Councils and estate contractors mow banks, ditches and orchard terraces too steep for a ride-on and risky on foot. In winter the same crews clear snow and loose gravel from paths. They need a remote-controlled tracked slope mower with a dozer blade, worked by one person from safe ground.

It works in wet grass, dust and rain, and in frost down to -10 °C. It must not throw stones at the operator. If the radio link fails it must stop and stay where it is. When its energy runs out, the crew must have it back at work within minutes, in the field. It also plugs into the fleet's existing 24 V, 10 A chargers.

We are a sheet-metal and welding shop. There is no money for press tools or injection moulds, and final assembly is by two people with hand tools and a hoist.

| Target | Value |
|---|---|
| Volume | 400 a year |
| Cost to build | at most €2,800 |
| Length with blade | at most 1,300 mm |
| Width | at most 1,150 mm |
| Height | at most 700 mm |
| Mass | at most 180 kg |
| Width of cut | at least 480 mm |
| Height of cut, set by remote | from 30 mm or less to 130 mm or more |
| Slope | 40°, up, down and across |
| Speed | at least 3 km/h |
| Energy refill in the field | at most 5 minutes |
| Blade width | at least 700 mm |
| Push on the blade's edge | 1,240 N |
| Snow carried on the blade | 20 kg |
| Edge above ground, blade raised | at least 80 mm |

---

## What 40 degrees asks of the tracks

I design for 150 kg and take rolling drag as a tenth of the load on the ground. The climb needs 150 × 9.81 × (sin 40° + 0.1 cos 40°) = 1,060 N. The track's pitch line runs 107 mm from the sprocket's axis, so each sprocket needs 57 N m.

The gearmotor, geared 38:1, gives 77 N m rated at 79 rpm, or 3.2 km/h. The controller's current limit caps the peak at 150 N m. The rating suffices for a machine at the 180 kg limit, which needs 68 N m. Gears of 32:1 would reach 3.8 km/h but give only 65 N m, too little for a steady push on the blade, which takes 74.

Across the slope, the centre of mass must stay below 417 / tan 40° = 497 mm, with the track centres 417 mm from the middle. The engine therefore sits low, between the tracks. Up and down the slope, the centre of mass must lie at least 0.84 of its height inside the end axles.

## Four choices that set the layout

| Choice | Taken | Rejected, and why |
|---|---|---|
| Energy | Petrol engine drives the cutter; a generator feeds electric tracks | Battery only: half an hour at 4.5 kW is 2.25 kWh, or ten 240 Wh lead blocks weighing 59 kg, and no quick refill |
| Sprocket | Raised, above and ahead of the rear wheel | Behind the rear wheel: about 1,308 mm long. As the rear wheel: its motor would lie 144–256 mm high, in the deck's rear corner |
| Deck lift | Four parallel cranks | Deck hinged at its rear edge: 130 mm of lift at the cutter tilts it 21°, so front and back of the cut differ by 190 mm |
| Body | Laser-cut, folded, welded steel | Moulded or pressed shells: the tools are ruled out, and 400 a year would carry them badly within €2,800 |

## Sharing one engine

The engine gives 4.5 kW at 3,000 rpm. Pulleys of 100 and 80 mm pitch diameter turn the generator at 3,750 rpm, where it gives 28 V × 70 A = 1,960 W. Climbing takes 1,060 N × 0.88 m/s = 0.93 kW at the tracks, or about 1.24 kW electric at 75% efficiency. The batteries do not drain on a long bank. At about 60% efficiency the generator takes 2.1 kW for this, which leaves 2.4 kW of the engine's power for cutting.

A jack screw tensions the belt. A plugged window in the deck lets a finger feel it.

## Tracks without springs

Each side has two 164 mm end wheels and a 140 mm middle roller on one axle line. The roller carries only where the ground lifts the track by 12 mm. Springs would add cost, and at walking pace I leave them out.

All wheels run on pairs of sealed 6204 bearings. The idler's axle slides in a slot and is pushed forward by two threaded rods behind it.

The sprocket stands 109 mm outside the panel. At peak torque the track pulls 150 / 0.107 = 1,400 N, a moment of 153 N m. An 8 mm motor plate, a 50 mm box tube and a rail to the rear cross member carry it; their stress, with the track's pretension, has to be worked out.

## Lifting the deck level

Two 1,000 N actuators turn the front cranks, joined by a cross tube; tie rods turn the rear ones. The lever is shortest, 46 mm, with the deck down, and gives 92 N m. I estimate the loaded deck at 42 kg. On cranks reaching 133 mm back at that point it needs 55 N m. With the cranks level it needs 68 N m against 130.

The cut runs from 22 to 152 mm. Self-locking screws hold it.

## A cutter that meets stones

Two swinging knives cut 533 mm wide and fold back on their bolts when struck. They are cranked down 8 mm, so the bolt heads stay above the cut. Steel skirts close the sides and rear, and slit rubber flaps the front.

## A blade that lifts while it pushes

On the ground, the edge lies 152 mm below the blade's pivot: 1,240 N × 0.152 m = 188 N m. The actuator gives 3,000 N × 0.081 m = 243 N m at its shortest lever. Raised, 20 kg of snow 250 mm ahead needs 49 N m.

Below the arms the sheet stands alone. The push acts 124 mm from the arms' lower ends: 1,240 × 124 / (780 × 4² / 6) = 74 MPa if spread evenly. It will be higher beside the arms, so the blade is S355.

## Materials and processes

| Pieces | Material | Process, and what it asks |
|---|---|---|
| Panels, beams, deck, box, hood | S235, 2–4 mm | Laser and brake; the hood is rolled to one radius |
| Frame tubes | S235 | Sawn square; pivot holes drilled after welding |
| Ribs, cranks, lugs | S235, 3–10 mm | Laser; flat outlines |
| Dozer blade; wear strip | S355; 450 HB steel | Laser, brake; laser, bolted on for replacement |
| Wheels; sprockets | Cast iron; ductile iron | Sand cast with 2° draft, then machined; patterns are cheap |
| Knives | 42CrMo4 | Laser, cranked soft, hardened to 45 HRC, ground |
| Cutter hub, axles; pulleys | C45; aluminium 6061-T6 | Turned |
| Front flaps | Rubber | Cut on a steel-rule die |

Welded steel is powder coated, except the hot tail pipe. Engine, generator, gearmotors, actuators, tracks, batteries, radio and lamps are bought.

## Stopping, and keeping water out

Two 12 V, 20 Ah batteries in series match the 24 V chargers. They and the controls sit in a rear box with foam seals, a gutter under the lid's upper edge and floor drains.

The stop button, or a lost radio link, cuts drives and actuators, closes the spring brakes, earths the ignition and shuts the fuel valve. Holding 180 kg on 40° takes 61 N m a side, or 1.6 N m at the motor through 38:1. The brake must be specified for more than that.

The leads to the lift, lamps and dozer are tied to the window bars. Those to the engine and generator arch over to the deck, so that it can move.

## Building and servicing it

The frame is welded and coated first. Wheels, lift and actuators follow. The deck is built up with engine, generator and cutter, then raised from below and hung on four pins. Two people need a hoist and hand tools for this. Gearmotors, sprockets, tracks, electrics, dozer and hood come last. The hood comes off with five bolts a side and two lamp plugs.

## Verdict on each target

| Target | Verdict |
|---|---|
| 400 a year | Not shown: no press tools or moulds, but the shop's hours have to be worked out |
| Cost | To be costed before release; folded sheet, unsprung tracks and hand-set tension serve it |
| Length | Met: about 1,161 mm |
| Width | Met: 1,006 mm over the tension lugs, 984 over the tracks |
| Height | Met: 624 mm with the throttle lever upright and the rear lid shut |
| Mass | To be tested by weighing: designed for 150 kg, but the pieces add up to an estimated 172 kg, which would take 65 of the drives' 77 N m on 40° |
| Width of cut | Met: 533 mm |
| Height of cut | Met: 22–152 mm |
| 40° slope | Torque met up to 180 kg: 68 N m a side against 77 rated; grip, tipping and engine oil supply to be tested, once the centre of mass is worked out and the engine's maker approves 40°; a grip of tan 40° = 0.84 may need spiked tracks |
| Speed | Met at the motors' rated speed: 3.2 km/h, to be timed under load |
| Refill | Met: a 1.2 l petrol tank asks only 0.24 l a minute |
| 24 V, 10 A charging | Met in voltage, with two sockets; their 10 A fuses must be larger to carry 10 A steadily |
| Stop and hold on lost radio | To be tested on the slope |
| Thrown stones | To be tested |
| Rain, dust, frost | To be tested, once the box's open side grilles have filters and rain baffles |
| Blade width | Met: 780 mm |
| 1,240 N push | Drive torque met as a steady push: with 147 N of rolling drag it takes 1,387 × 0.107 / 2 = 74 N m a side, against 77 rated. Gears of 32:1 would give 65, for short pushes only. At 180 kg the push takes (1,240 + 177) × 0.107 / 2 = 76 N m, so the rolling drag has to be measured, and a stronger gearmotor fitted if it is higher. Lift torque met; grip and sheet stress beside the arms to be tested. Grip must reach 1,240 / (172 × 9.81) = 0.73, more than rubber finds on snow, so studded tracks have to be tried there |
| 20 kg snow | Lift torque met: 49 N m against 243 |
| Raised edge | Met: 92 mm |

The cutter has no brake and coasts to rest: a miss, which I do not accept. Before release, the engine needs a spring-closed flywheel brake, as on walk-behind mowers, to halt the knives at every stop. There a hand lever holds the brake off; here a 24 V magnet or actuator must, and let go when its supply is cut. Its force, current, place and lead have to be worked out, and the stopping time has to be tested. The knives turn whenever the engine runs, so they must be unbolted before the blade clears snow or gravel.

These weak spots stay open:

- The tracks run outside the cut and mostly outside the blade, so they press down uncut grass and ride over uncleared snow. The blade must become wider than the tracks; whether the grass matters is a question for the buyer.
- The lift has no position sensor; the operator judges the height by eye. One must be added.
- The outer tension lugs stand 11 mm outside the tracks and can catch a kerb, so they must be shortened.
- At full power, a tank lasts only about half an hour; the crews have yet to say if they need a larger one.

The model that follows does not have the flywheel brake yet.

design.py (build123d, millimetres) builds the pieces and their assembly, and ends with product, the parts list, where each made piece names the folder of its shop programs. Its other words: bodies: what moves as one, the first standing still; joins: how the copies of a body hold; joints: a tree, each at 0 in the pose drawn; flexible: thin and springy; stops: copies that meet at the end of a range; loops: pins that close a linkage; couples: gears, screws, belts and cables; cables: drawn only; order: each copy with the way it comes from, and how far; show: about six seconds of the product at work; digs: goes into the ground; yearly: how many are made in a year; spec: the ratings, loads, sizes and flows of such a product; drives: what moves each axis; tools: tool points with their payload. Part 1 of 4:

FILE: design.py
"""Radio-controlled tracked slope mower with a dozer blade. X is forward, Y left, Z up, from the ground under the middle axle."""
import functools
import math

from build123d import *


LOW = (Align.CENTER, Align.CENTER, Align.MIN)
HIGH = (Align.CENTER, Align.CENTER, Align.MAX)
SIDES = (1, -1)  # left, right
CLEAR = {3: 3.4, 4: 4.5, 5: 5.5, 6: 6.6, 8: 9, 10: 11, 12: 13}  # screw clearance holes
PITCH = {3: 0.5, 4: 0.7, 5: 0.8, 6: 1, 8: 1.25, 10: 1.5, 12: 1.75}
CLINCH_HOLE = {4: 5.4, 5: 6.4, 6: 8.7}


def step(point, length, degrees):
    """The point that lies a length away at an angle."""
    return point[0] + length * math.cos(math.radians(degrees)), point[1] + length * math.sin(math.radians(degrees))


def bearing_of(a, b):
    return math.degrees(math.atan2(b[1] - a[1], b[0] - a[0]))


def less(a, b):
    return a[0] - b[0], a[1] - b[1]


# Frame
HALF = 308  # outer face of the side panels
PANEL_T = 3
INSIDE = HALF - PANEL_T
RAIL_Z, RAIL_W, RAIL_H, RAIL_X = 550, 33, 30, (-320, 25)
NOSE_X, NOSE_Z = 413, 296
SILL_Z = 320  # foot of the windows, top of the frame tubes
WINDOW_Z = 517
TUBE, TUBE_WALL, TUBE_R = 50, 3, 5
TUBE_Z = SILL_Z - TUBE / 2
SIDE_TUBE_X = (-115, 325)
TUBE_CAP_T, TUBE_CAP_DROP = 5, 6
TUBE_CAP_X = SIDE_TUBE_X[0] - TUBE_CAP_T
FRONT_TUBE_X = SIDE_TUBE_X[1] + TUBE / 2
REAR_TUBE_X = -355
MOTOR_RAIL, MOTOR_RAIL_WALL, MOTOR_RAIL_L = (40, 20), 2, TUBE_CAP_X - REAR_TUBE_X - TUBE / 2
STIFFENER_T, STIFFENER_W, STIFFENER_HEAD = 10, 16, 40
PIVOT_HOLE = 12.2
RIB_T, RIB_X, SHELF_T = 5, (-283, -80, 183), 2
GRILLE, GRILLE_R, GRILLE_SLOTS, GRILLE_ANGLE = (-400, 431), (15, 41), 8, 28
SOCKET, SOCKET_D, SOCKET_PITCH = (-381, 515), 20, 38
THROTTLE, THROTTLE_LEAN, THROTTLE_SWING, THROTTLE_PEG = (-92, 535), 35, 60, 20

REAR_BAR, FRONT_BAR, RAIL_TIE_X, TIE_W, TIE_T = (-283, 402, 441.6), (25, 388.7, 431.4), -280, 3.6, 1.2  # cable ties round the window bars (x, from, to) and the left rail
SIDE_CLIP_X, CROSS_CLIP_Y, CLIP_RUN_Z = (110, 240), (-190, -110), 285  # the dozer's lead runs inside the right and front tubes

# Running gear
TRACK_Y, TRACK_W, BELT_T, LUG_H, GUIDE_H, LINKS = 417, 150, 14, 14, 36, 32
LUG_ROW, GUIDE_ROW = 39, 26
WHEEL_D, ROLLER_D = 164, 140
AXLE_Z = WHEEL_D / 2 + BELT_T + LUG_H
AXLE_X = (-328, 0, 297)  # rear wheel, middle roller, idler
RIM_W, RIM_T, WEB_T, HUB_D, HUB_W = 26, 8, 6, 60, 44
WHEEL_HOLES, WHEEL_HOLE_D, WHEEL_HOLE_R = 4, 22, 47
DRAFT = 2
BEARING_ID, BEARING_OD, BEARING_W = 20, 47, 14  # 6204-2RS
BEARING_SEAT = BEARING_OD - 0.02  # N7: the outer ring turns with the wheel
CLIP_GROOVE, CLIP_SLOT, CLIP_T = 49.5, 1.85, 1.75  # DIN 472
CLIP_Z = HUB_W / 2 - BEARING_W  # the grooves' outer walls
BEARING_Z = CLIP_Z - CLIP_SLOT + CLIP_T  # a bearing that is pressed home pushes its clip to the inner wall
BEAM_W, BEAM_T, BEAM_TOP, BEAM_END_R = 100, 4, 152, 33
BEAM_X, BEAM_TOP_X = (-358, 352), (-318, 312)
BEAM_OPENINGS = ((BEAM_X[0], -215, 40), (-70, 77, 48), (170, BEAM_X[1], 66))  # from, to, width
BEAM_GAP = BEAM_W - 2 * BEAM_T
SLOT_X, SLOT_W = (210, 335), 17
ARROW_X, ARROW_L = (-288, -143, 55), 92
SPACER_OD, SPACER_ID, SPACER_FLOOR, BEARING_FLOAT = 25, 20.2, 4, 0.3
AXLE_D, AXLE_L, AXLE_THREAD, AXLE_DRILL = BEARING_ID - 0.02, BEAM_GAP - 2 * SPACER_FLOOR, 20, 25
EYE_T, ROD_D, ROD_L, ROD_START = 8, 12, 130, 18
ROD_OUT = EYE_T + ROD_D / 2  # from the beam's cheek
LUG_X, LUG_T = 200, 5
SPROCKET, TEETH, SPOKES = (-192, 279), 11, 4
ROOT_R, TIP_R, TOOTH_W, SPROCKET_RIM_W = 97, 109, 14, 22
SPROCKET_HUB, SPROCKET_BOSS, SPROCKET_BORE, SPROCKET_KEY = (-36, 20), 50, 25, (8, 7, 50)  # the hub's inner and outer face, from the teeth's middle
SPROCKET_HUB_W = SPROCKET_HUB[1] - SPROCKET_HUB[0]
MOTOR_UP, MOTOR_D, MOTOR_IN = 75, 112, 70  # above the output shaft, across the caps, inside the panel's face
MOTOR_BOLTS = [(x, z) for x in (-52, 52) for z in (-32, 18)]
MOTOR_PLATE_T, GEARBOX_EAR = 8, 28
MOTOR_GLAND_IN, MOTOR_GLAND_H = 42, 14

# Hood
HOOD_R, HOOD_CENTRE, HOOD_T, HOOD_ARC = 730, (0, -177), 2, (2.2, 33.6)  # the arc's angles count from the crown
HOOD_W = 2 * INSIDE - 0.6
HOOD_RIB_T, HOOD_RIB_H = 3, 28
HOOD_BOLTS = [*(step(HOOD_CENTRE, HOOD_R - 15, 90 - a) for a in (4.5, 16.5, 29)), (400, 400), (400, 320)]
VENT_Y, VENT_ROWS, CENTRE_VENT_S, CORNER_VENT_S, BROW_VENT_S = 170, (102, 160, 218), 211, 315, 365  # measured along the arc
SLOT_VENT = [(-20, -51, 8), (20, -51, 8), (20, 51, 8), (-20, 51, 8)]
RAKED_VENT = [(-20, -33, 8), (20, -57, 8), (20, 51, 8), (-20, 51, 8)]
CENTRE_VENT = [(-20, -106, 9), (20, -82, 8), (20, 82, 8), (-20, 106, 9)]
CORNER_VENT = [(-41, -49, 8), (41, -49, 8), (41, 17, 8), (8, 51, 8), (-41, 51, 8)]
BROW_VENT = [(22, -132, 9), (22, 132, 9), (4, 126, 8), [-22, 0], (4, -126, 8)]
MESH_T, MESH_PITCH, MESH_WEB, MESH_LAP = 1, 7, 1.2, 4.5
LAMP_Y, LAMP_Z, LAMP_STUDS = 162, 362, 90
LAMP_PLUG, LAMP_CLIP_Y = (392, 275), 255  # under the hood, along its arc and across; inside its nose

# Deck and its lift
DECK_X, DECK_W, DECK_Z, DECK_T, SKIRT_H, LIP_H = (-314, 362), 570, 235, 3, 90, 34
CURTAIN_W, CURTAIN_H, CURTAIN_T, FLAPS, CLAMP_H, CLAMP_T = 560, 82, 3, 10, 24, 3
CURTAIN_BOLTS, CURTAIN_BOLT_Z = [98 * (k - 2.5) for k in range(6)], 215
DECK_RIB_T, DECK_RIB_H, CROSS_RIB_L, LONG_RIB_Y = 4, 32, 500, 116
PIVOTS = ((293, 303), (-13, 303))  # front, rear
CRANK_Y, CRANK_T, CRANK_L, CRANK_RISE = 226, 8, 166, 10
CRANK_TIP = step((0, 0), CRANK_L, 180 - CRANK_RISE)
TIE_PIN, CROSS_PIN, PUSH_PIN = (25, 61), (37, 105), (2, 65)  # from the crank's pivot
CRANK_HUB_D, CRANK_HUB_BORE, CRANK_HUB_L = 25, 14, 31
CRANK_HUB_Y = INSIDE - TUBE - 4  # its outer end; a washer, picked to suit the weldments, takes up the gap to the side tube
CROSS_D, CROSS_WALL, CROSS_L = 22, 3, 606
HANGER_T, HANGER_Y, HANGER_FOOT = 8, CRANK_Y - CRANK_T - 1, 96
CROSS_RIB_X = [x + CRANK_TIP[0] + (HANGER_FOOT + DECK_RIB_T) / 2 for x, _ in PIVOTS]  # against the hangers' feet
ACTUATOR_Y, ACTUATOR_SHUT, STROKE, FORK_GAP, FORK_T = 285, 155, 50, 21, 5
FRAME_LUG_H = 29
LIFT_FOOT = (92, SILL_Z + FRAME_LUG_H)
LIFT_HEAD = (PIVOTS[0][0] + PUSH_PIN[0], PIVOTS[0][1] + PUSH_PIN[1])
FORK_L, TIE_ROD_L = 48, 240  # DIN 71752 G 8 x 32

# Engine, generator and cutter
ENGINE_X, ENGINE_SHAFT, ENGINE_KEY = 45, 25, (8, 7, 45)
ENGINE_BOLTS = [step((0, 0), 203 / 2, a) for a in (0, 120, 240)]  # the usual 8 inch circle
SHOULDER_Z, PULLEY_W, PULLEY_DS = DECK_Z - 13, 22, (100, 80)  # pitch diameters
BELT_CENTRES, BELT_W, BELT_H, BELT_ABOVE = 261, 13, 8, 3.3  # A 775
BELT_WINDOW, BELT_WINDOW_D = (-90, -42), 30  # a finger feels the belt's tension through this
GENERATOR_X, GENERATOR_SHAFT, GENERATOR_KEY, GENERATOR_BOLT_Y = ENGINE_X - BELT_CENTRES, 15, (5, 5, 16), 76
GENERATOR_D, GENERATOR_H, GENERATOR_COWL, GENERATOR_EAR = 122, 112, (100, 38), 12
GENERATOR_SLIDE, JACK_L = (-25, 19), 70  # to take the belt up, and to fit it
OUTLET, OUTLET_ANGLE, OUTLET_L = (205, 122, 70), -45, 36  # the silencer's stub, from the crankshaft
PIPE_D, PIPE_WALL, PIPE_R, PIPE_START, PIPE_END = 22, 1.5, 44, 14, (380, 251)
END_WASHER_D, CUTTER_WASHER_D, END_WASHER_T = 24, 36, 4
GUARD_X, GUARD_W, GUARD_H, GUARD_T, GUARD_FLANGE, GUARD_HOLE = (-292, 110), 120, 43, 1.5, 20, 76  # inside sizes
GUARD_BOLT_X, GUARD_BOLT_Y = (-150, -40), 72
GUARD_BOLTS = [(x, side * GUARD_BOLT_Y) for x in GUARD_BOLT_X for side in SIDES]
CUTTER_HUB_D, CUTTER_HUB_L, CUTTER_BOLT_R = 70, 34, 27.5
CARRIER_T, CARRIER_Z, KNIFE_PIVOT = 5, SHOULDER_Z - PULLEY_W - CUTTER_HUB_L, 150
CUT_D, KNIFE_W, KNIFE_T, KNIFE_BEVEL = 533, 50, 3, 25
KNIFE_L = math.sqrt((CUT_D / 2) ** 2 - (KNIFE_W / 2) ** 2) - KNIFE_PIVOT
KNIFE_CRANK, KNIFE_CRANK_AT, KNIFE_CRANK_ANGLE, KNIFE_BEND_R = 8, 22, 20, 8
KNIFE_SHOULDER, KNIFE_BOLT_HEAD, KNIFE_BOLT_L = 18, (28, 6), 22.5
BUSH_D, BUSH_BORE, BUSH_FLOAT = 16, 10.2, 0.5
COVER_X, COVER_L, COVER_W, COVER_Z, COVER_T = -228, 156, 300, 478, 1.5
COVER_CORNER, COVER_SCREW_X, COVER_SCREW_Y = (44, 60), 64, 136  # the lid's left front corner is cut away
COVER_SCREWS = [(-COVER_SCREW_X, -COVER_SCREW_Y), (COVER_SCREW_X, -COVER_SCREW_Y), (-COVER_SCREW_X, COVER_SCREW_Y)]

# Dozer
DOZER_PIVOT, EAR_T, EAR_H = (414, 152), 8, 32
BLADE_TOP, BLADE_W, BLADE_T, BLADE_BEND_R = (524, 282), 780, 4, 6
BLADE_FLANGE, BLADE_FACE, BLADE_LIP, FACE_ANGLE, LIP_ANGLE = 24, 175, 57, -65, -20
STRIP_W, STRIP_T, STRIP_PROUD, STRIP_BOLT_IN = 42, 3, 15, 13
STRIP_BOLTS = [180 * k for k in range(-2, 3)]
ARM_T, ARM_SEAT = 5, (26, 104)  # down the blade's face
SHIM = (30, 17, 3)  # a washer on each side of an arm, picked to suit the weldments
ARM_Y = HALF - SHIM[2] - BUSH_FLOAT / 2 - ARM_T / 2
DOZER_BUSH_L = ARM_T + 2 * SHIM[2] + BUSH_FLOAT
BLADE_LUG_AT, BLADE_LUG_H, BACKING_T = 76, 31, 5
DOZER_FOOT = (FRONT_TUBE_X + TUBE / 2 + FRAME_LUG_H, 300)
DOZER_HEAD = step(step(BLADE_TOP, BLADE_LUG_AT, FACE_ANGLE), BLADE_T + BACKING_T + BLADE_LUG_H, FACE_ANGLE - 90)
BLADE_KNEE = step(BLADE_TOP, BLADE_FACE, FACE_ANGLE)
BLADE_EDGE = step(BLADE_KNEE, BLADE_LIP, LIP_ANGLE)

# Rear box
BOX_T, BOX_X, BOX_FLOOR, BOX_BACK = 2, -324, 292, -480
BOX_W = 2 * INSIDE
CAP_Z, CAP_KNEE, CAP_SCREW_X, CAP_SCREWS = 549, -389, -345, (-257, 0, 257)
SLOPE = 227  # the sloping panel's direction, from its top edge down
HINGE_AT, HINGE_Y, HINGE_L, HINGE_LEAF, HINGE_T, KNUCKLE = 26, 190, 60, 20, 2, 8
BUFFER_D, BUFFER_AT, BUFFER_Y = 12, 12, 130  # the open lid rests on two of these
LID_FOOT, LOCK_Z, SILL_TOP = 326, 372, 345
PANEL_AT, STOP_Y, START_Y, METER_Y, AERIAL_Y, RECEIVER_Y = 78, 40, 110, -50, -110, -175  # on the lid
GUTTER, GUTTER_ANGLE, SEAL_W, SEAL_T, SEAL_GAP = (21.5, 50), 30, 15, 5, 3.5  # from and to, down the slope; the lid squeezes the foam by 30%
GUTTER_DEPTH = BOX_T + SEAL_GAP
DRAIN, DRAIN_X, DRAIN_Y, DRAIN_NOTCH = (28, 8), -408, (-290, -120, 114, 290), 16
WALL_X = BOX_X - BOX_T  # the wall that carries the electrics
GROMMET, GROMMET_HOLE = (HALF - MOTOR_GLAND_IN, 494), 40
BATTERY, BATTERY_Y = (77, 181, 167), (208, 20)  # 12 V 20 Ah blocks
STRAP_W, STRAP_TAB, STRAP_EAR = 30, 22, 16
BOARD, BOARD_HOLES, BOARD_AT, BOARD_T, BOARD_LIFT = (150, 100), (70, 90), (-158, 472), 1.6, 8
CONTROLLER_AT, CONTROLLER_HOLES = (-200, 352), [(y, z) for y in (-64, 64) for z in (-35, 35)]
BREAKER_AT, BREAKER_HOLES = (-96, 358), [(0, -50), (0, 50)]
CONTACTOR_AT, CONTACTOR_HOLES = (-32, 512), [(-32, 0), (32, 0)]
BLOCK_AT, BLOCK_HOLES = (84, 516), [(-66, 0), (66, 0)]
CHARGE_AT, CHARGE_HOLES = (199, 518), [(-32, 0), (32, 0)]
RECEIVER_HOLES = [(-30, 0), (30, 0)]
WALL_STUDS = [(y + u, z + v) for (y, z), holes in ((CONTROLLER_AT, CONTROLLER_HOLES), (BREAKER_AT, BREAKER_HOLES), (CONTACTOR_AT, CONTACTOR_HOLES), (BLOCK_AT, BLOCK_HOLES), (CHARGE_AT, CHARGE_HOLES)) for u, v in holes]
BOARD_POSTS = [(BOARD_AT[0] + a * BOARD_HOLES[0], BOARD_AT[1] + b * BOARD_HOLES[1] / 2) for a in (-1, 0, 1) for b in SIDES]
BOARD_PLUGS = {
    **{name: (x, 42) for name, x in (("engine", -49.5), ("left lamp", -26.5), ("left lift", -12.5), ("right lift", 16), ("right lamp", 35), ("dozer", 54))},
    **{name: (x, -42) for name, x in (("coil", -58), ("supply", -24), ("lid", 17), ("drive", 40), ("fan", 57))}}
BATTERY_TOP = BOX_FLOOR + BOX_T + BATTERY[2]
STRAP_WALL_Z, STRAP_FLOOR_X = BATTERY_TOP + STRAP_TAB - 7, WALL_X - BATTERY[0] - STRAP_TAB + 8
FOOT_T = 3  # mounting flanges of the bought electrics
FAN_STUDS = [(GRILLE[0] + a * 71.5 / 2, GRILLE[1] + b * 71.5 / 2) for a in SIDES for b in SIDES]  # 80 mm fan that blows out


def outline(points):
    """A face through corners (x, y) or (x, y, corner radius); an entry [x, y] is a point on an arc between its neighbours."""
    with BuildSketch() as face:
        with BuildLine():
            for before, here, after in zip(points[-1:] + points[:-1], points, points[1:] + points[:1]):
                if isinstance(here, list):
                    ThreePointArc(before[:2], tuple(here), after[:2])
                elif not isinstance(after, list):
                    Line(here[:2], after[:2])
        make_face()
        for x, y, radius in (p for p in points if len(p) == 3):
            fillet(face.vertices().sort_by_distance((x, y, 0))[0], radius)
    return face.sketch


def folded(line, thickness, radius=None):
    """The section of a sheet that lies to the left of a line of corners; its inside radius is one thickness unless given."""
    inside, ways = radius or thickness, [bearing_of(a, b) for a, b in zip(line, line[1:])]
    near, far = [line[0]], [step(line[0], thickness, ways[0] + 90)]
    for corner, a, b in zip(line[1:], ways, ways[1:]):
        turn = (b - a + 180) % 360 - 180
        near.append((*corner, inside + thickness * (turn > 0)))
        far.append((*step(corner, thickness / math.cos(math.radians(turn / 2)), a + turn / 2 + 90), inside + thickness * (turn < 0)))
    return outline([*near, line[-1], step(line[-1], thickness, ways[-1] + 90), *far[::-1]])


def tangents(circles):
    """For circles (centre, radius) in anticlockwise order: the outward direction of the straight from each to the next."""
    return [bearing_of(a, b) - math.degrees(math.acos((r - s) / math.dist(a, b))) for (a, r), (b, s) in zip(circles, circles[1:] + circles[:1])]


def wrapped(circles):
    """The face inside a band that is drawn tight round circles (centre, radius) in anticlockwise order."""
    out, points = tangents(circles), []
    for k, (centre, radius) in enumerate(circles):
        points += [step(centre, radius, out[k - 1]), list(step(centre, radius, out[k - 1] + (out[k] - out[k - 1]) % 360 / 2)), step(centre, radius, out[k])]
    return outline(points)


def facing(point, z_dir, x_dir=None):
    return Location(Plane(origin=point, x_dir=x_dir, z_dir=z_dir))


def hanging(x, y, z):
    return facing((x, y, z), (0, 0, -1), (1, 0, 0))


def side_plane(point, y, heading):
    """A plane that stands square to the side view, through the point (x, z), with its x along the heading."""
    (dx, dz), (nx, nz) = step((0, 0), 1, heading), step((0, 0), 1, heading + 90)
    return Plane((point[0], y, point[1]), (dx, 0, dz), (nx, 0, nz))


def on_hood(s, y, depth=0):
    """The plane that touches the hood at s along its arc; its x runs forward."""
    angle = math.degrees(s / HOOD_R)
    return side_plane(step(HOOD_CENTRE, HOOD_R - depth, 90 - angle), y, -angle)


def on_slope(down, y=0):
    """The plane of the rear box's sloping face, so far down from its top edge; its x runs down the slope."""
    x, z = step((CAP_KNEE, CAP_Z), down, SLOPE)
    (dx, dz), (nx, nz) = step((0, 0), 1, SLOPE), step((0, 0), 1, SLOPE - 90)
    return Plane((x, y, z), (dx, 0, dz), (nx, 0, nz))


def under_slope(down, depth=0):
    """The point (x, z) so far down that face, and so deep under it."""
    return step(step((CAP_KNEE, CAP_Z), down, SLOPE), depth, SLOPE + 90)


def on_lip(back, y=0):
    """The plane of the dozer blade's lip, so far back from its edge; its x runs forward."""
    return side_plane(step(BLADE_EDGE, -back, LIP_ANGLE), y, LIP_ANGLE)


# ---------------------------------------------------------------- frame


@functools.cache
def make_left_panel():
    """The side of the body from the track beam up, with its top rail folded in. Its outer face lies on y = 0."""
    rear, front = RAIL_X
    fold = RAIL_Z - 2 * PANEL_T
    crown = [math.degrees(math.asin(x / HOOD_R)) for x in (NOSE_X, 230, front + PANEL_T)]
    nose, middle, back = (step(HOOD_CENTRE, HOOD_R, 90 - a) for a in crown)
    skin = outline([
        (-330, 128, 10), (262, 128, 5), (262, 168, 5), (200, 168, 35), (200, 265, 50), (NOSE_X, 265, 28), (*nose, 5), list(middle), back,
        (front + PANEL_T, fold - 4, 1.4), (front, fold - 4, 1.4), (front, fold), (rear, fold), (rear, fold - 4, 1.4), (rear - PANEL_T, fold - 4, 1.4),
        (rear - PANEL_T, RAIL_Z), (-394, RAIL_Z, 20), (-484, 454, 20), (-486, 314, 4), (-397, 274, 5), (-390, 165, 20)])
    windows = [
        [(83, SILL_Z, 6), (350, SILL_Z, 4), (352, 352, 22), (378, 356, 4), (378, 414, 8), [230, 475], (83, 502, 8)],
        [(42, WINDOW_Z, 8), (-190, WINDOW_Z, 8), (-190, 490), [-217, 428], (-280, 402), (-308, 402, 6), (-308, SILL_Z, 6), (-140, SILL_Z), [-58, 398], (42, 434, 8)],
        [(-298, WINDOW_Z, 8), (-298, 441, 10), [-243, 459], (-220, WINDOW_Z, 6)],
        [(42, SILL_Z, 6), (42, 393, 8), [-30, 367], (-88, SILL_Z, 3)]]
    rail = folded([(0, fold - 10), (0, RAIL_Z), (-RAIL_W, RAIL_Z), (-RAIL_W, RAIL_Z - RAIL_H)], PANEL_T)
    with BuildPart() as panel:
        with BuildSketch(Plane.XZ):
            add(skin)
            for window in windows:
                add(outline(window), mode=Mode.SUBTRACT)
            with Locations((SPROCKET[0], SPROCKET[1] + MOTOR_UP)):
                Circle(MOTOR_D / 2 + 1, mode=Mode.SUBTRACT)
            with Locations(GRILLE), PolarLocations(0, GRILLE_SLOTS, 180 / GRILLE_SLOTS):
                inner, outer = GRILLE_R
                half = GRILLE_ANGLE / 2
                add(outline([(*step((0, 0), inner, -half), 1.5), (*step((0, 0), outer, -half), 2), [outer, 0], (*step((0, 0), outer, half), 2), (*step((0, 0), inner, half), 1.5)]), mode=Mode.SUBTRACT)
            with Locations(*HOOD_BOLTS, *[(SPROCKET[0] + x, SPROCKET[1] + z) for x, z in MOTOR_BOLTS]):
                Circle(CLEAR[8] / 2, mode=Mode.SUBTRACT)
            with Locations(*PIVOTS):
                Circle(12.5 / 2, mode=Mode.SUBTRACT)
            with Locations(SOCKET):
                Circle(SOCKET_D / 2 + 0.5, mode=Mode.SUBTRACT)
                with GridLocations(SOCKET_PITCH, 0, 2, 1):
                    Circle(CLEAR[3] / 2, mode=Mode.SUBTRACT)
        extrude(amount=PANEL_T)
        extrude(Plane.YZ.offset(rear) * rail, amount=front - rear, dir=(1, 0, 0))
        with BuildSketch(Plane.XZ):  # the outer hole lets the key through to the throttle's screw
            with Locations(THROTTLE):
                Circle(7 / 2)
        extrude(amount=RAIL_W, mode=Mode.SUBTRACT)
        with BuildSketch(Plane.XZ.offset(RAIL_W - PANEL_T)):  # for the throttle's peg
            with Locations((THROTTLE[0] + THROTTLE_PEG, THROTTLE[1])):
                Circle(CLEAR[5] / 2)
        extrude(amount=PANEL_T, mode=Mode.SUBTRACT)
    return panel.part


def make_right_panel():
    with BuildPart() as panel:
        mirror(make_left_panel(), about=Plane.XZ)
        with BuildSketch(Plane.XZ):  # for the fan's flush studs
            with Locations(*FAN_STUDS):
                Circle(4 / 2)
        extrude(amount=-PANEL_T, mode=Mode.SUBTRACT)
    return panel.part


def box_tube(length, holes=()):
    """Square tube along x from 0, with pivot holes across it."""
    with BuildPart() as tube:
        with BuildSketch(Plane.YZ):
            RectangleRounded(TUBE, TUBE, TUBE_R)
            RectangleRounded(TUBE - 2 * TUBE_WALL, TUBE - 2 * TUBE_WALL, TUBE_R - TUBE_WALL, mode=Mode.SUBTRACT)
        extrude(amount=length)
        for x, z in holes:
            with Locations((x, 0, z)):
                Cylinder(PIVOT_HOLE / 2, TUBE, rotation=(90, 0, 0), mode=Mode.SUBTRACT)
    return tube.part


SIDE_TUBE_HOLES = [(x - SIDE_TUBE_X[0], z - TUBE_Z) for x, z in PIVOTS]


def make_side_tube():
    return box_tube(SIDE_TUBE_X[1] - SIDE_TUBE_X[0], SIDE_TUBE_HOLES)


def make_cross_member():
    return box_tube(2 * INSIDE)


def make_motor_rail():
    """Carries the side tube on to the rear cross member, under the motor, and takes the twist of the overhung sprocket."""
    wide, high = MOTOR_RAIL
    with BuildPart() as rail:
        with BuildSketch(Plane.YZ):
            RectangleRounded(wide, high, 2 * MOTOR_RAIL_WALL)
            RectangleRounded(wide - 2 * MOTOR_RAIL_WALL, high - 2 * MOTOR_RAIL_WALL, MOTOR_RAIL_WALL, mode=Mode.SUBTRACT)
        extrude(amount=MOTOR_RAIL_L)
    return rail.part


def plate(face, thickness, holes=()):
    """A flat piece about z = 0, with holes (centre, diameter)."""
    with BuildPart() as piece:
        with BuildSketch():
            add(face)
            for centre, diameter in holes:
                with Locations(centre):
                    Circle(diameter / 2, mode=Mode.SUBTRACT)
        extrude(amount=thickness / 2, both=True)
    return piece.part


def make_tube_cap():
    """Closes the side tube, and gives the motor rail a face to be welded to all round. Drawn inward from the panel, and up."""
    foot = SILL_Z - TUBE - TUBE_CAP_DROP
    return plate(outline([(0, foot), (TUBE, foot, TUBE_R), (TUBE, SILL_Z, TUBE_R), (0, SILL_Z)]), TUBE_CAP_T)


def make_motor_plate():
    """Doubles the panel behind the gearbox and takes its screws."""
    half, top, notch = TUBE_CAP_X - SPROCKET[0], SILL_Z - SPROCKET[1] - 8, MOTOR_D / 2 + 1
    mouth = math.sqrt(notch**2 - (MOTOR_UP - top) ** 2)
    return plate(outline([(-half, -52, 8), (half, -52, 8), (half, top), (mouth, top), [0, MOTOR_UP - notch], (-mouth, top), (-half, top, 8)]), MOTOR_PLATE_T, [(p, 8) for p in MOTOR_BOLTS])


def make_track_beam():
    """An open channel about y = 0; both cheeks are alike, so one piece serves both sides."""
    (rear, front), (top_rear, top_front) = BEAM_X, BEAM_TOP_X
    half, fold = BEAM_W / 2, BEAM_TOP - 2 * BEAM_T
    channel = folded([(half, AXLE_Z), (half, BEAM_TOP), (-half, BEAM_TOP), (-half, AXLE_Z)], BEAM_T)
    arrow = [(0, 9), (8, 0), (0, -9), (22, -8), (29, -3), (76, -3), (76, -8), (ARROW_L, 0), (76, 8), (76, 3), (29, 3), (22, 8)]
    with BuildPart() as beam:
        extrude(Plane.YZ.offset(top_rear) * channel, amount=top_front - top_rear, dir=(1, 0, 0))
        with BuildSketch(Plane.XZ.offset(-half), Plane.XZ.offset(half - BEAM_T)):
            with Locations(((rear + front) / 2, AXLE_Z)):
                SlotOverall(front - rear, 2 * BEAM_END_R)
        extrude(amount=BEAM_T)
        with BuildSketch(Plane.XZ):
            with Locations(*[(x, AXLE_Z) for x in AXLE_X[:2]]):
                Circle(CLEAR[10] / 2)
            with Locations((sum(SLOT_X) / 2, AXLE_Z)):
                SlotOverall(SLOT_X[1] - SLOT_X[0], SLOT_W)
            with Locations(*[(x, AXLE_Z) for x in ARROW_X]):
                add(outline(arrow))
        extrude(amount=half, both=True, mode=Mode.SUBTRACT)
        with BuildSketch(Plane.XY.offset(fold)):  # the wheels stand through the top, and at the idler the guide teeth too
            for start, end, width in BEAM_OPENINGS:
                with Locations(((start + end) / 2, 0)):
                    SlotOverall(end - start, width)
        extrude(amount=2 * BEAM_T, mode=Mode.SUBTRACT)
    return beam.part


def make_rib():
    """Carries the beam off the panel; the front one is also the inner tensioner's lug. Drawn outward from the panel, and up."""
    cheek = TRACK_Y - BEAM_W / 2 - HALF
    return plate(outline([
        (0, 128), (22, 82, 5), (cheek, 82), (cheek, BEAM_TOP - 2 * BEAM_T), [cheek + 2, BEAM_TOP - 2], (cheek + 2 * BEAM_T, BEAM_TOP), (cheek + 24, BEAM_TOP), (cheek + 24, BEAM_TOP + 5),
        (18, 196, 10), (10, 286, 3), (0, 286)]), RIB_T, [((cheek - ROD_OUT, AXLE_Z), CLEAR[12])])


def make_stiffener():
    """Backs a rib inside the panel, and leads the track's load into the tube above. Drawn inward from the panel, and up."""
    top = SILL_Z - TUBE
    return plate(outline([(0, 150), (6, 150), (STIFFENER_W, 190, 20), (STIFFENER_W, DECK_Z + 7, 12), (STIFFENER_HEAD, top - 4), (STIFFENER_HEAD, top), (0, top)]), STIFFENER_T)


def shelf(bay):
    """Carries the beam's top on to the panel, from one rib to the next; its edge lies on the beam's bend."""
    bend = 2 * BEAM_T
    wide = TRACK_Y - BEAM_W / 2 + bend - math.sqrt(bend**2 - (bend - SHELF_T) ** 2) - HALF
    with BuildPart() as piece:
        Box(RIB_X[bay + 1] - RIB_X[bay] - RIB_T, wide, SHELF_T, align=(Align.CENTER, Align.MIN, Align.MAX))
    return piece.part


def make_rear_shelf():
    return shelf(0)


def make_front_shelf():
    return shelf(1)


def make_tension_lug():
    return plate(outline([(0, -24), (36, -24, 4), (36, 20, 4), (0, 20)]), LUG_T, [((ROD_OUT, 0), CLEAR[12])])


def make_tension_eye():
    """The threaded rod is welded along its tail."""
    return plate(outline([(17, -17, 8), (17, 17, 8), (-18, 17, 4), (-24, 6), (-44, 6, 2), (-44, -6, 2), (-24, -6), (-18, -17, 4)]), EYE_T, [((0, 0), SLOT_W)])


def make_dozer_ear():
    back, r = RIB_X[2] + RIB_T / 2 - DOZER_PIVOT[0], EAR_H / 2
    return plate(outline([(back, -r), (0, -r), [r, 0], (0, r), (back, r)]), EAR_T, [((0, 0), 10.3)])


def make_frame_lug():
    """One cheek of an actuator's clevis, about the pin."""
    return plate(outline([(-26, -FRAME_LUG_H), (10, -FRAME_LUG_H), (10, 0), [*step((0, 0), 10, 80)], step((0, 0), 10, 152), (-26, -FRAME_LUG_H + 5)]), FORK_T, [((0, 0), 8.3)])


# ---------------------------------------------------------------- running gear


def sleeve(outside, bore, length, edge=0.3):
    """A turned sleeve that stands on z = 0."""
    with BuildPart() as piece:
        Cylinder(outside / 2, length, align=LOW)
        Cylinder(bore / 2, length, align=LOW, mode=Mode.SUBTRACT)
        chamfer(piece.edges().filter_by(GeomType.CIRCLE), edge)
    return piece.part


def wheel_casting(diameter, holes, stock=0):
    """A disc wheel about z, parted in the middle; stock is left on tread and hub faces."""
    lean = math.tan(math.radians(DRAFT))
    rim, hub, tread = RIM_W / 2, HUB_W / 2 + stock, diameter / 2 + stock
    under = diameter / 2 - RIM_T
    half = [(tread - bool(stock) * rim * lean, rim, 2), (under, rim, 2), (under - (rim - WEB_T / 2) * lean, WEB_T / 2, 4),
            (HUB_D / 2 + (HUB_W - WEB_T) / 2 * lean, WEB_T / 2, 4), (HUB_D / 2 - stock * lean, hub), (0, hub)]
    with BuildPart() as wheel:
        revolve(Plane.XZ * outline([*[(tread, 0)] * bool(stock), *half, *[(p[0], -p[1], *p[2:]) for p in half[::-1]]]), Axis.Z)
        if holes:
            with PolarLocations(WHEEL_HOLE_R, holes):
                Cone(WHEEL_HOLE_D / 2, WHEEL_HOLE_D / 2 + rim * lean, rim, align=LOW, mode=Mode.SUBTRACT)
                Cone(WHEEL_HOLE_D / 2 + rim * lean, WHEEL_HOLE_D / 2, rim, align=HIGH, mode=Mode.SUBTRACT)
    return wheel.part


def bored_wheel(diameter, holes):
    """One bore takes both bearings, each pressed in against a circlip. Their inner rings slide on the axle, so nothing loads the balls endwise."""
    with BuildPart() as wheel:
        add(wheel_casting(diameter, holes))
        Cylinder(BEARING_SEAT / 2, HUB_W, mode=Mode.SUBTRACT)
        chamfer([e for e in wheel.edges().filter_by(GeomType.CIRCLE) if abs(e.radius - BEARING_SEAT / 2) < 0.01], 0.8)
        with Locations(*[(0, 0, side * (CLIP_Z - CLIP_SLOT / 2)) for side in SIDES]):
            Cylinder(CLIP_GROOVE / 2, CLIP_SLOT, mode=Mode.SUBTRACT)
    return wheel.part


def make_end_wheel():
    return bored_wheel(WHEEL_D, WHEEL_HOLES)


def make_middle_roller():
    """Smaller than the end wheels: it takes the load where the ground lifts the track."""
    return bored_wheel(ROLLER_D, 0)


def make_axle():
    with BuildPart() as axle:
        Cylinder(AXLE_D / 2, AXLE_L)
        chamfer(axle.edges().filter_by(GeomType.CIRCLE), 1)
        for side in SIDES:
            with Locations(Plane((0, 0, side * AXLE_L / 2), z_dir=(0, 0, side))):
                Hole(10 / 2, AXLE_THREAD)
                Hole(8.5 / 2, AXLE_DRILL)
    return axle.part


SIDE_SPACER_L, SLIDE_BUSH_L = BEAM_GAP / 2 - BEARING_Z - BEARING_W - BEARING_FLOAT, BEAM_T + EYE_T - 0.4
SLIDE_BUSH_D = SLOT_W - 0.3


def make_side_spacer():
    """A cup over the axle's end. The bolt clamps its floor between cheek and axle, and its rim stops short of the inner ring."""
    with BuildPart() as cup:
        Cylinder(SPACER_OD / 2, SIDE_SPACER_L, align=LOW)
        with Locations((0, 0, SIDE_SPACER_L)):
            CounterBoreHole(CLEAR[10] / 2, SPACER_ID / 2, SIDE_SPACER_L - SPACER_FLOOR)
        chamfer(cup.edges().group_by(Axis.Z)[0] + cup.edges().group_by(Axis.Z)[-1], 0.3)
    return cup.part


def make_slide_bush():
    """Guides the idler's bolt in the beam's slot."""
    return sleeve(SLIDE_BUSH_D, BUSH_BORE, SLIDE_BUSH_L)


def sprocket_casting(stock=0):
    """Rim, teeth and four ribbed spokes about z, parted in the middle; stock is left on the hub's faces."""
    lean, rim, boss = math.tan(math.radians(DRAFT)), SPROCKET_RIM_W / 2, SPROCKET_BOSS / 2
    ring = outline([(ROOT_R, 0), (ROOT_R - rim * lean, rim, 2), (ROOT_R - 9, rim, 2), (ROOT_R - 10, 5, 2), (80 + 5 * lean, 5, 2), (80, 0)])
    inner, outer = ([(34 - 8 * lean, 8, 2), (boss, 8, 3), (boss - (face + stock - 8) * lean, face + stock), (0, face + stock)] for face in map(abs, SPROCKET_HUB))
    flank = [(22, 23), (34, 13, 12), (74, 9.5, 10), (79, 23), (82, 23), (84, 12)]
    with BuildPart() as sprocket:
        revolve(Plane.XZ * ring, Axis.Z)
        tooth = extrude(outline([(ROOT_R - 5, -13), (TIP_R, -5, 3), (TIP_R, 5, 3), (ROOT_R - 5, 13)]), amount=TOOTH_W / 2, dir=(0, 0, 1), taper=DRAFT, mode=Mode.PRIVATE)
        with PolarLocations(0, TEETH, 90):
            add(tooth)
        spoke = extrude(outline(flipped(flank, -1) + flank[::-1]), amount=4, dir=(0, 0, 1), taper=DRAFT, mode=Mode.PRIVATE)
        rib = extrude(Plane.YZ.offset(28) * outline([(-6, 3), (6, 3), (2.5, 7, 2), (-2.5, 7, 2)]), amount=ROOT_R - 33, dir=(1, 0, 0), mode=Mode.PRIVATE)
        with PolarLocations(0, SPOKES, 45):
            add([spoke, rib])
        mirror(about=Plane.XY)
        revolve(Plane.XZ * outline([(34, 0), *outer, *flipped(inner, -1)[::-1]]), Axis.Z)
    return sprocket.part


def keyway_top(bore, key):
    """From the axis to the floor of a hub's keyway, DIN 6885."""
    return bore / 2 + {5: 2.3, 6: 2.8, 8: 3.3}[key[0]]


def keyed(blank, bore, key, low, high):
    """The blank with a chamfered bore along z and a keyway toward +x."""
    with BuildPart() as piece:
        add(blank)
        with Locations((0, 0, low)):
            Cylinder(bore / 2, high - low, align=LOW, mode=Mode.SUBTRACT)
        chamfer([e for e in piece.edges().filter_by(GeomType.CIRCLE) if abs(e.radius - bore / 2) < 0.01], 0.5)
        with Locations((0, 0, low)):
            Box(keyway_top(bore, key), key[0], high - low, align=(Align.MIN, Align.CENTER, Align.MIN), mode=Mode.SUBTRACT)
    return piece.part


def make_sprocket():
    return keyed(sprocket_casting(), SPROCKET_BORE, SPROCKET_KEY, *SPROCKET_HUB)


# ---------------------------------------------------------------- hood


def hood_corner(depth):
    """Where the hood's slope meets its nose, so far under the skin."""
    end = step(HOOD_CENTRE, HOOD_R - depth, 90 - HOOD_ARC[1])
    return step(end, (NOSE_X - depth - end[0]) / math.cos(math.radians(HOOD_ARC[1])), -HOOD_ARC[1])


def hood_line(depth, radius, start=HOOD_ARC[0], foot=NOSE_Z):
    rear, middle, end = (step(HOOD_CENTRE, HOOD_R - depth, 90 - a) for a in (start, 18, HOOD_ARC[1]))
    return [rear, list(middle), end, (*hood_corner(depth), radius), (NOSE_X - depth, foot)]


def flipped(points, side):
    return [type(p)((p[0], side * p[1], *p[2:])) for p in points]


VENTS = [*[(s, side * VENT_Y, flipped(shape, side)) for side in SIDES for s, shape in zip((*VENT_ROWS, CORNER_VENT_S), (SLOT_VENT, SLOT_VENT, RAKED_VENT, CORNER_VENT))],
         (CENTRE_VENT_S, 0, CENTRE_VENT), (BROW_VENT_S, 0, BROW_VENT)]


def make_hood():
    with BuildPart() as hood:
        extrude(Plane.XZ * outline(hood_line(0, 2 * HOOD_T) + hood_line(HOOD_T, HOOD_T)[::-1]), amount=HOOD_W / 2, both=True)
        for s, y, shape in VENTS:
            extrude(on_hood(s, y) * outline(shape), amount=8, both=True, mode=Mode.SUBTRACT)
        with BuildSketch(Plane.YZ.offset(NOSE_X)):
            with Locations((0, NOSE_Z)):  # the dozer's actuator passes here
                RectangleRounded(56, 40, 4)
            with Locations(*[(side * LAMP_Y, LAMP_Z) for side in SIDES]):  # each lamp's lead and studs
                Circle(12 / 2)
                with GridLocations(LAMP_STUDS, 0, 2, 1):
                    Circle(CLEAR[5] / 2)
        extrude(amount=-HOOD_T, mode=Mode.SUBTRACT)
    return hood.part


def make_hood_rib():
    """Keeps the hood's curve and carries its weld nuts."""
    depth, foot = HOOD_T + HOOD_RIB_H, NOSE_Z + 6
    rear, middle, end = (step(HOOD_CENTRE, HOOD_R - depth, 90 - a) for a in (3, 18, math.degrees(math.asin((NOSE_X - depth) / (HOOD_R - depth)))))
    return plate(outline([*hood_line(HOOD_T, 2 * HOOD_T, 3, foot), (NOSE_X - depth, foot, 5), (*end, 10), list(middle), (*rear, 4)]), HOOD_RIB_T, [(p, CLEAR[8] + 1.5) for p in HOOD_BOLTS])


def mesh(vent):
    """Diamond mesh that laps under a vent; it lies below z = 0."""
    opening, reach = outline(vent).face(), MESH_PITCH / 2
    rim = [tuple(p)[:2] for p in opening.outer_wire().positions([k / 120 for k in range(120)])]
    edges, tip = list(zip(rim, rim[1:] + rim[:1])), reach - MESH_WEB / math.sqrt(2)
    centres = [(i * reach, j * reach) for i in range(-12, 13) for j in range(-40, 41) if (i + j) % 2 == 0]
    inside = [(x, y) for x, y in centres if len({(b[0] - a[0]) * (y - a[1]) > (b[1] - a[1]) * (x - a[0]) for a, b in edges}) == 1]
    holes = [Wire.make_polygon([(x + tip, y), (x, y + tip), (x - tip, y), (x, y - tip)]) for x, y in inside]
    with BuildPart() as piece:
        extrude(Face(opening.outer_wire().offset_2d(MESH_LAP), holes), amount=MESH_T, dir=(0, 0, -1), clean=False)
    return piece.part


SIDE_MESH = [(-20, -54, 5), (20, -54, 5), (20, 54, 5), (-20, 54, 5)]


def make_side_mesh():
    return mesh(SIDE_MESH)


def make_centre_mesh():
    return mesh(CENTRE_VENT)


def make_corner_mesh():
    return mesh(CORNER_VENT)


def make_brow_mesh():
    return mesh(BROW_VENT)


def mesh_place(s, y, vent, turned=False):
    """A flat mesh lies as a chord under the hood, on its front and rear edges."""
    depth = HOOD_R - math.sqrt((HOOD_R - HOOD_T) ** 2 - (max(p[0] for p in vent) + MESH_LAP) ** 2)
    return Location(on_hood(s, y, depth)) * (Location((0, 0, -MESH_T), (180, 0, 0)) if turned else Location())


# ---------------------------------------------------------------- deck lift


def crank(lobe, lobe_r, holes):
    with BuildSketch() as face:
        add(wrapped([((0, 0), 20), (CRANK_TIP, 15)]))
        add(wrapped([((0, 0), 20), (lobe, lobe_r)]))
        fillet(face.vertices().sort_by_distance((-14, 20, 0))[0], 15)
    return plate(face.sketch, CRANK_T, [((0, 0), CRANK_HUB_D + 0.3), (CRANK_TIP, 10.3), (TIE_PIN, 8.3), *holes])


def make_front_crank():
    """A notch in its edge lets the actuator's pin in."""
    return crank(CROSS_PIN, 19, [(CROSS_PIN, CROSS_D + 0.3), (PUSH_PIN, 17)])


def make_rear_crank():
    return crank(TIE_PIN, 13, [])


def make_crank_hub():
    """Takes a flanged bush at each end."""
    return sleeve(CRANK_HUB_D, CRANK_HUB_BORE, CRANK_HUB_L, 0.5)


def make_cross_tube():
    with BuildPart() as tube:
        Cylinder(CROSS_D / 2, CROSS_L)
        Cylinder(CROSS_D / 2 - CROSS_WALL, CROSS_L, mode=Mode.SUBTRACT)
    return tube.part


def make_lift_lever():
    """Two of these on the cross tube make the fork for an actuator's rod."""
    return plate(wrapped([(CROSS_PIN, 17), (PUSH_PIN, 12), ((32, 40), 10)]), FORK_T, [(CROSS_PIN, CROSS_D + 0.3), (PUSH_PIN, 8.3)])

def standing_lug(height, half_base, radius, thickness, hole):
    """A lug about its pin, with its foot so far below."""
    corner = (half_base, 5 - height)
    touch = bearing_of((0, 0), corner) + math.degrees(math.acos(radius / math.hypot(*corner)))
    return plate(outline([(-half_base, -height), (half_base, -height), corner, step((0, 0), radius, touch), [0, radius], step((0, 0), radius, 180 - touch), (-half_base, corner[1])]), thickness, [((0, 0), hole)])


def make_deck_hanger():
    """About its pin; its foot is as high as the rib that is welded across its end."""
    foot = DECK_Z - PIVOTS[0][1] - CRANK_TIP[1]
    side = [(HANGER_FOOT / 2, foot), (HANGER_FOOT / 2, foot + DECK_RIB_H), (20, foot + DECK_RIB_H + 12, 16), (15, 0)]
    return plate(outline([*side, [0, 15], *[(-x, *rest) for x, *rest in side[::-1]]]), HANGER_T, [((0, 0), 10.3)])


# ---------------------------------------------------------------- deck and cutter


def make_deck():
    """A pan with its top on z = 0: skirts at the sides and the rear, and a lip for the curtain in front."""
    (rear, front), half, corner, slide = DECK_X, DECK_W / 2, 3 * DECK_T, GENERATOR_SLIDE[1] - GENERATOR_SLIDE[0]
    across = folded([(half, -SKIRT_H), (half, 0), (-half, 0), (-half, -SKIRT_H)], DECK_T)
    along = folded([(front, -LIP_H), (front, 0), (rear, 0), (rear, -SKIRT_H)], DECK_T)
    with BuildPart() as deck:
        extrude(Plane.YZ.offset(rear + corner) * across, amount=front - rear - 2 * corner, dir=(1, 0, 0))
        extrude(Plane.XZ * along, amount=half - corner, both=True)
        with BuildSketch(Plane.XZ.offset(-half), Plane.XZ.offset(half - DECK_T)):  # the skirts run on to close the corners
            with Locations((rear, -SKIRT_H)):
                Rectangle(front - rear, SKIRT_H - corner, align=Align.MIN)
        extrude(amount=DECK_T)
        with BuildSketch():  # for the engine, the generator and the belt guard
            with Locations((ENGINE_X, 0)):
                Circle(61 / 2)
                with Locations(*ENGINE_BOLTS):
                    Circle(CLEAR[8] / 2)
            with Locations((GENERATOR_X + sum(GENERATOR_SLIDE) / 2, 0)):
                SlotCenterToCenter(slide, 41)
                with Locations((0, GENERATOR_BOLT_Y), (0, -GENERATOR_BOLT_Y)):  # these hold the bolts' square necks
                    RectangleRounded(slide + 10, 8.5, 1)
            with Locations(BELT_WINDOW):
                Circle(BELT_WINDOW_D / 2)
            with Locations(*GUARD_BOLTS):
                Circle(CLINCH_HOLE[6] / 2)
        extrude(amount=-DECK_T, mode=Mode.SUBTRACT)
        with BuildSketch(Plane.YZ):
            with Locations(*[(y, CURTAIN_BOLT_Z - DECK_Z) for y in CURTAIN_BOLTS]):
                Circle(CLEAR[6] / 2)
        extrude(amount=front, mode=Mode.SUBTRACT)
    return deck.part


def make_cross_rib():
    """With the long ribs it frames the engine's foot and leads its shaking to the hangers. The rear one carries the belt's jack screw."""
    half = CROSS_RIB_L / 2
    side = [(half, 0), (half, 8, 3), (half - 24, DECK_RIB_H, 5)]
    return plate(outline([*side, *[(-x, *rest) for x, *rest in side[::-1]]]), DECK_RIB_T, [((0, DECK_RIB_H / 2), CLEAR[8] + 1.5)])


def make_long_rib():
    """Its lower corners are cut off to let water out."""
    half = (CROSS_RIB_X[0] - CROSS_RIB_X[1] - DECK_RIB_T) / 2
    return plate(outline([(10 - half, 0), (half - 10, 0), (half, 10), (half, DECK_RIB_H), (-half, DECK_RIB_H), (-half, 10)]), DECK_RIB_T)


def pipe_line():
    """Start, knee and end of the tail pipe, from the root of the silencer's stub."""
    end = less(PIPE_END, (ENGINE_X + OUTLET[0], DECK_Z + OUTLET[2]))
    return step((0, 0), PIPE_START, OUTLET_ANGLE), (end[1] / math.tan(math.radians(OUTLET_ANGLE)), end[1]), end


def make_tail_pipe():
    """Welded over the silencer's stub, it leads the exhaust under the front cross member and out of the body."""
    with BuildPart() as pipe:
        with BuildLine(Plane.XZ) as path:
            FilletPolyline(*pipe_line(), radius=PIPE_R)
        with BuildSketch(Plane(path.line @ 0, z_dir=path.line % 0)):
            Circle(PIPE_D / 2)
            Circle(PIPE_D / 2 - PIPE_WALL, mode=Mode.SUBTRACT)
        sweep(path=path.line)
    return pipe.part


def curtain_corners():
    """About the row of bolts."""
    half, top, foot, root = CURTAIN_W / 2, CLAMP_H / 2, CLAMP_H / 2 - CURTAIN_H, -CLAMP_H / 2 - 2
    slits = [corner for x in (k * CURTAIN_W / FLAPS - half for k in range(1, FLAPS)) for corner in ((x - 1.5, foot, 12), (x - 1.5, root, 1), (x + 1.5, root, 1), (x + 1.5, foot, 3))]
    return [(-half, foot, 3), *slits, (half, foot, 12), (half, top, 3), (-half, top, 3)]


def make_curtain():
    """Rubber flaps, slit from one sheet."""
    return plate(outline(curtain_corners()), CURTAIN_T, [((y, 0), CLEAR[6]) for y in CURTAIN_BOLTS])


def make_clamp_strip():
    with BuildSketch() as face:
        RectangleRounded(CURTAIN_W, CLAMP_H, 3)
    return plate(face.sketch, CLAMP_T, [((y, 0), CLEAR[6]) for y in CURTAIN_BOLTS])


GROOVE_DEPTH, GROOVE_ANGLE = 12, 17  # a side: ISO 4183 asks 34 degrees of A pulleys up to 118


def groove_floor():
    return BELT_W / 2 - GROOVE_DEPTH * math.tan(math.radians(GROOVE_ANGLE))


def pulley(pitch_d, bore, key):
    """For one A-section belt, about z = 0."""
    rim, half = pitch_d / 2 + BELT_ABOVE, PULLEY_W / 2
    side = [(0, half), (rim - 0.5, half), (rim, half - 0.5), (rim, BELT_W / 2), (rim - GROOVE_DEPTH, groove_floor())]
    with BuildPart() as blank:
        revolve(Plane.XZ * outline(side + flipped(side, -1)[::-1]), Axis.Z)
    return keyed(blank.part, bore, key, -half, half)


def make_engine_pulley():
    return pulley(PULLEY_DS[0], ENGINE_SHAFT, ENGINE_KEY)


def make_generator_pulley():
    return pulley(PULLEY_DS[1], GENERATOR_SHAFT, GENERATOR_KEY)


def make_pulley_washer():
    """Holds the generator's pulley against its shaft's shoulder."""
    return sleeve(END_WASHER_D, CLEAR[6], END_WASHER_T)


def make_cutter_washer():
    """Clamps carrier, hub and pulley against the crankshaft's shoulder; hardened, as it bridges the carrier's bore."""
    return sleeve(CUTTER_WASHER_D, CLEAR[10], END_WASHER_T)


def make_belt_guard():
    """A tray that keeps cuttings and sticks off the belt, and comes off over the cutter's hub; its flanges lie under z = 0."""
    (rear, front), half, corner = GUARD_X, GUARD_W / 2, 3 * GUARD_T
    first, last = GUARD_BOLT_X[0] - GUARD_FLANGE, GUARD_BOLT_X[1] + GUARD_FLANGE
    floor = [(half, -GUARD_H), (-half, -GUARD_H)]
    walls = folded([(half, -corner), *floor, (-half, -corner)], GUARD_T)
    flanges = folded([(half + GUARD_FLANGE, 0), (half, 0), *floor, (-half, 0), (-half - GUARD_FLANGE, 0)], GUARD_T)
    ends = folded([(front, -GUARD_T), (front, -GUARD_H), (rear, -GUARD_H), (rear, -GUARD_T)], GUARD_T)
    with BuildPart() as guard:
        extrude(Plane.YZ.offset(rear + corner) * walls, amount=front - rear - 2 * corner, dir=(1, 0, 0))
        extrude(Plane.YZ.offset(first) * flanges, amount=last - first, dir=(1, 0, 0))
        extrude(Plane.XZ * ends, amount=half - corner, both=True)
        with Locations((ENGINE_X, 0, -GUARD_H)):
            Hole(GUARD_HOLE / 2, GUARD_T)
        with Locations(*GUARD_BOLTS):
            Hole(CLEAR[6] / 2, GUARD_T)
    return guard.part


CUTTER_FLANGE, CUTTER_NECK = 24, 42


def make_cutter_hub():
    """Keyed to the crankshaft; two bolts in its flange drive the carrier."""
    flange, neck = CUTTER_HUB_D / 2, CUTTER_NECK / 2
    with BuildPart() as blank:
        revolve(Plane.XZ * outline([(0, 0), (flange - 0.5, 0), (flange, 0.5), (flange, CUTTER_FLANGE - 0.5), (flange - 0.5, CUTTER_FLANGE), (neck, CUTTER_FLANGE, 2),
                                    (neck, CUTTER_HUB_L - 0.5), (neck - 0.5, CUTTER_HUB_L), (0, CUTTER_HUB_L)]), Axis.Z)
        with Locations((0, CUTTER_BOLT_R), (0, -CUTTER_BOLT_R)):
            Cylinder(8 / 2, CUTTER_FLANGE, align=LOW, mode=Mode.SUBTRACT)
    return keyed(blank.part, ENGINE_SHAFT, ENGINE_KEY, 0, CUTTER_HUB_L)


def make_knife_carrier():
    """Centred on the crankshaft's end."""
    return plate(wrapped([((KNIFE_PIVOT, 0), 24), ((0, 8), 38), ((-KNIFE_PIVOT, 0), 24), ((0, -8), 38)]), CARRIER_T,
                 [((0, 0), ENGINE_SHAFT + 0.2), *[((side * KNIFE_PIVOT, 0), 10.3) for side in SIDES], *[((0, side * CUTTER_BOLT_R), 8.5) for side in SIDES]])


KNIFE_NECK_TO, KNIFE_EDGE_FROM = 50, 60


def knife_blank():
    half, neck = KNIFE_W / 2, KNIFE_W / 2 - 7
    foot = KNIFE_CRANK_AT + KNIFE_CRANK / math.tan(math.radians(KNIFE_CRANK_ANGLE))
    cranked = folded([(-half, KNIFE_CRANK), (KNIFE_CRANK_AT, KNIFE_CRANK), (foot, 0), (KNIFE_L + 1, 0)], KNIFE_T, KNIFE_BEND_R)
    with BuildPart() as blank:
        with BuildSketch():
            add(outline([(KNIFE_L, -half), (KNIFE_L, half), (KNIFE_EDGE_FROM, half), (KNIFE_NECK_TO, neck, 8), (0, neck), [-neck, 0], (0, -neck), (KNIFE_NECK_TO, -neck, 8), (KNIFE_EDGE_FROM, -half)]))
            Circle((KNIFE_SHOULDER + 0.3) / 2, mode=Mode.SUBTRACT)
        extrude(amount=KNIFE_CRANK + 2 * KNIFE_T, both=True)
        extrude(Plane.XZ * cranked, amount=KNIFE_W, both=True, mode=Mode.INTERSECT)
    return blank.part


def make_knife():
    """Swings back on its bolt when it strikes a stone. It is cranked down, so that it cuts on z = 0 below all the bolts' heads; both edges are bevelled from above."""
    half, run = KNIFE_W / 2, KNIFE_T / math.tan(math.radians(KNIFE_BEVEL))
    with BuildPart() as knife:
        add(knife_blank())
        for side in SIDES:
            extrude(Plane.YZ.offset(KNIFE_NECK_TO) * outline([(side * half, 0), (side * half, KNIFE_T), (side * (half - run), KNIFE_T)]), amount=KNIFE_L, dir=(1, 0, 0), mode=Mode.SUBTRACT)
    return knife.part


def cover_wall(cut, slots, nuts):
    """A louvred side of the generator's cover, cut short in front; it stands on z = 0 with its outer face on y = 0."""
    top, half = COVER_Z - COVER_T - DECK_Z, COVER_L / 2 - COVER_T - 2
    with BuildPart() as wall:
        extrude(Plane.YZ.offset(-half) * folded([(0, 0), (0, top), (-26, top)], COVER_T), amount=2 * half - cut, dir=(1, 0, 0))
        with BuildSketch(Plane.XZ):  # the generator's air comes in by the upper row and leaves by the lower
            with Locations((-cut / 2, top - 45), (-cut / 2, 40)), GridLocations(13, 0, slots, 1):
                SlotOverall(50, 6, rotation=90)
        extrude(amount=COVER_T, mode=Mode.SUBTRACT)
        with Locations(*[(x, COVER_SCREW_Y - COVER_W / 2, top) for x in nuts]):
            Hole(CLINCH_HOLE[5] / 2, COVER_T)
    return wall.part


def make_cover_wall():
    return cover_wall(0, 9, (-COVER_SCREW_X, COVER_SCREW_X))


def make_short_cover_wall():
    return cover_wall(COVER_CORNER[0], 7, (-COVER_SCREW_X,))


def make_cover_lid():
    """The top, back and front lip of the generator's cover; its top lies on z = 0."""
    half, lip_end = COVER_L / 2, COVER_W / 2 - COVER_CORNER[1]
    with BuildPart() as lid:
        extrude(Plane.XZ * folded([(half, -16), (half, 0), (-half, 0), (-half, DECK_Z + 4 - COVER_Z)], COVER_T), amount=COVER_W / 2, both=True)
        extrude(outline([(half - 3 * COVER_T, lip_end), (half, lip_end), (half, COVER_W / 2), (half - COVER_CORNER[0], COVER_W / 2)]), amount=20, dir=(0, 0, -1), mode=Mode.SUBTRACT)
        with Locations(*COVER_SCREWS):
            Hole(CLEAR[5] / 2, COVER_T)
        with Locations((-41, 67)):
            Hole(24 / 2, COVER_T)
    return lid.part


# ---------------------------------------------------------------- dozer


def make_dozer_blade():
    with BuildPart() as blade:
        extrude(Plane.XZ * folded([BLADE_EDGE, BLADE_KNEE, BLADE_TOP, step(BLADE_TOP, BLADE_FLANGE, FACE_ANGLE - 90)], BLADE_T, BLADE_BEND_R), amount=BLADE_W / 2, both=True)
        with Locations(*[on_lip(STRIP_BOLT_IN, y) for y in STRIP_BOLTS]):
            Hole(CLEAR[8] / 2, BLADE_T)
    return blade.part


def make_blade_backing():
    """Lies behind the blade from arm to arm, and spreads the clevis's load over it."""
    with BuildSketch() as face:
        RectangleRounded(ARM_SEAT[1] - ARM_SEAT[0], 2 * ARM_Y - ARM_T - 1.5, 3)
    return plate(face.sketch, BACKING_T)


def make_wear_strip():
    """Drawn about its row of bolts."""
    with BuildSketch() as face:
        with Locations((STRIP_BOLT_IN + STRIP_PROUD - STRIP_W / 2, 0)):
            RectangleRounded(STRIP_W, BLADE_W, 2)
    return plate(face.sketch, STRIP_T, [((0, y), CLEAR[8]) for y in STRIP_BOLTS])


def make_dozer_arm():
    top, foot = (less(step(step(BLADE_TOP, down, FACE_ANGLE), BLADE_T, FACE_ANGLE - 90), DOZER_PIVOT) for down in ARM_SEAT)
    r = EAR_H / 2
    above, below = (step((0, 0), r, bearing_of((0, 0), p) + way * math.degrees(math.acos(r / math.hypot(*p)))) for p, way in ((top, 1), (foot, -1)))
    return plate(outline([foot, top, above, list(step((0, 0), r, 205)), below]), ARM_T, [((0, 0), BUSH_D + 0.3)])


def make_dozer_bush():
    """The pivot bolt is tightened on this, and the arm turns round it."""
    return sleeve(BUSH_D, BUSH_BORE, DOZER_BUSH_L)


def make_blade_lug():
    return standing_lug(BLADE_LUG_H, 22, 10, FORK_T, 8.3)
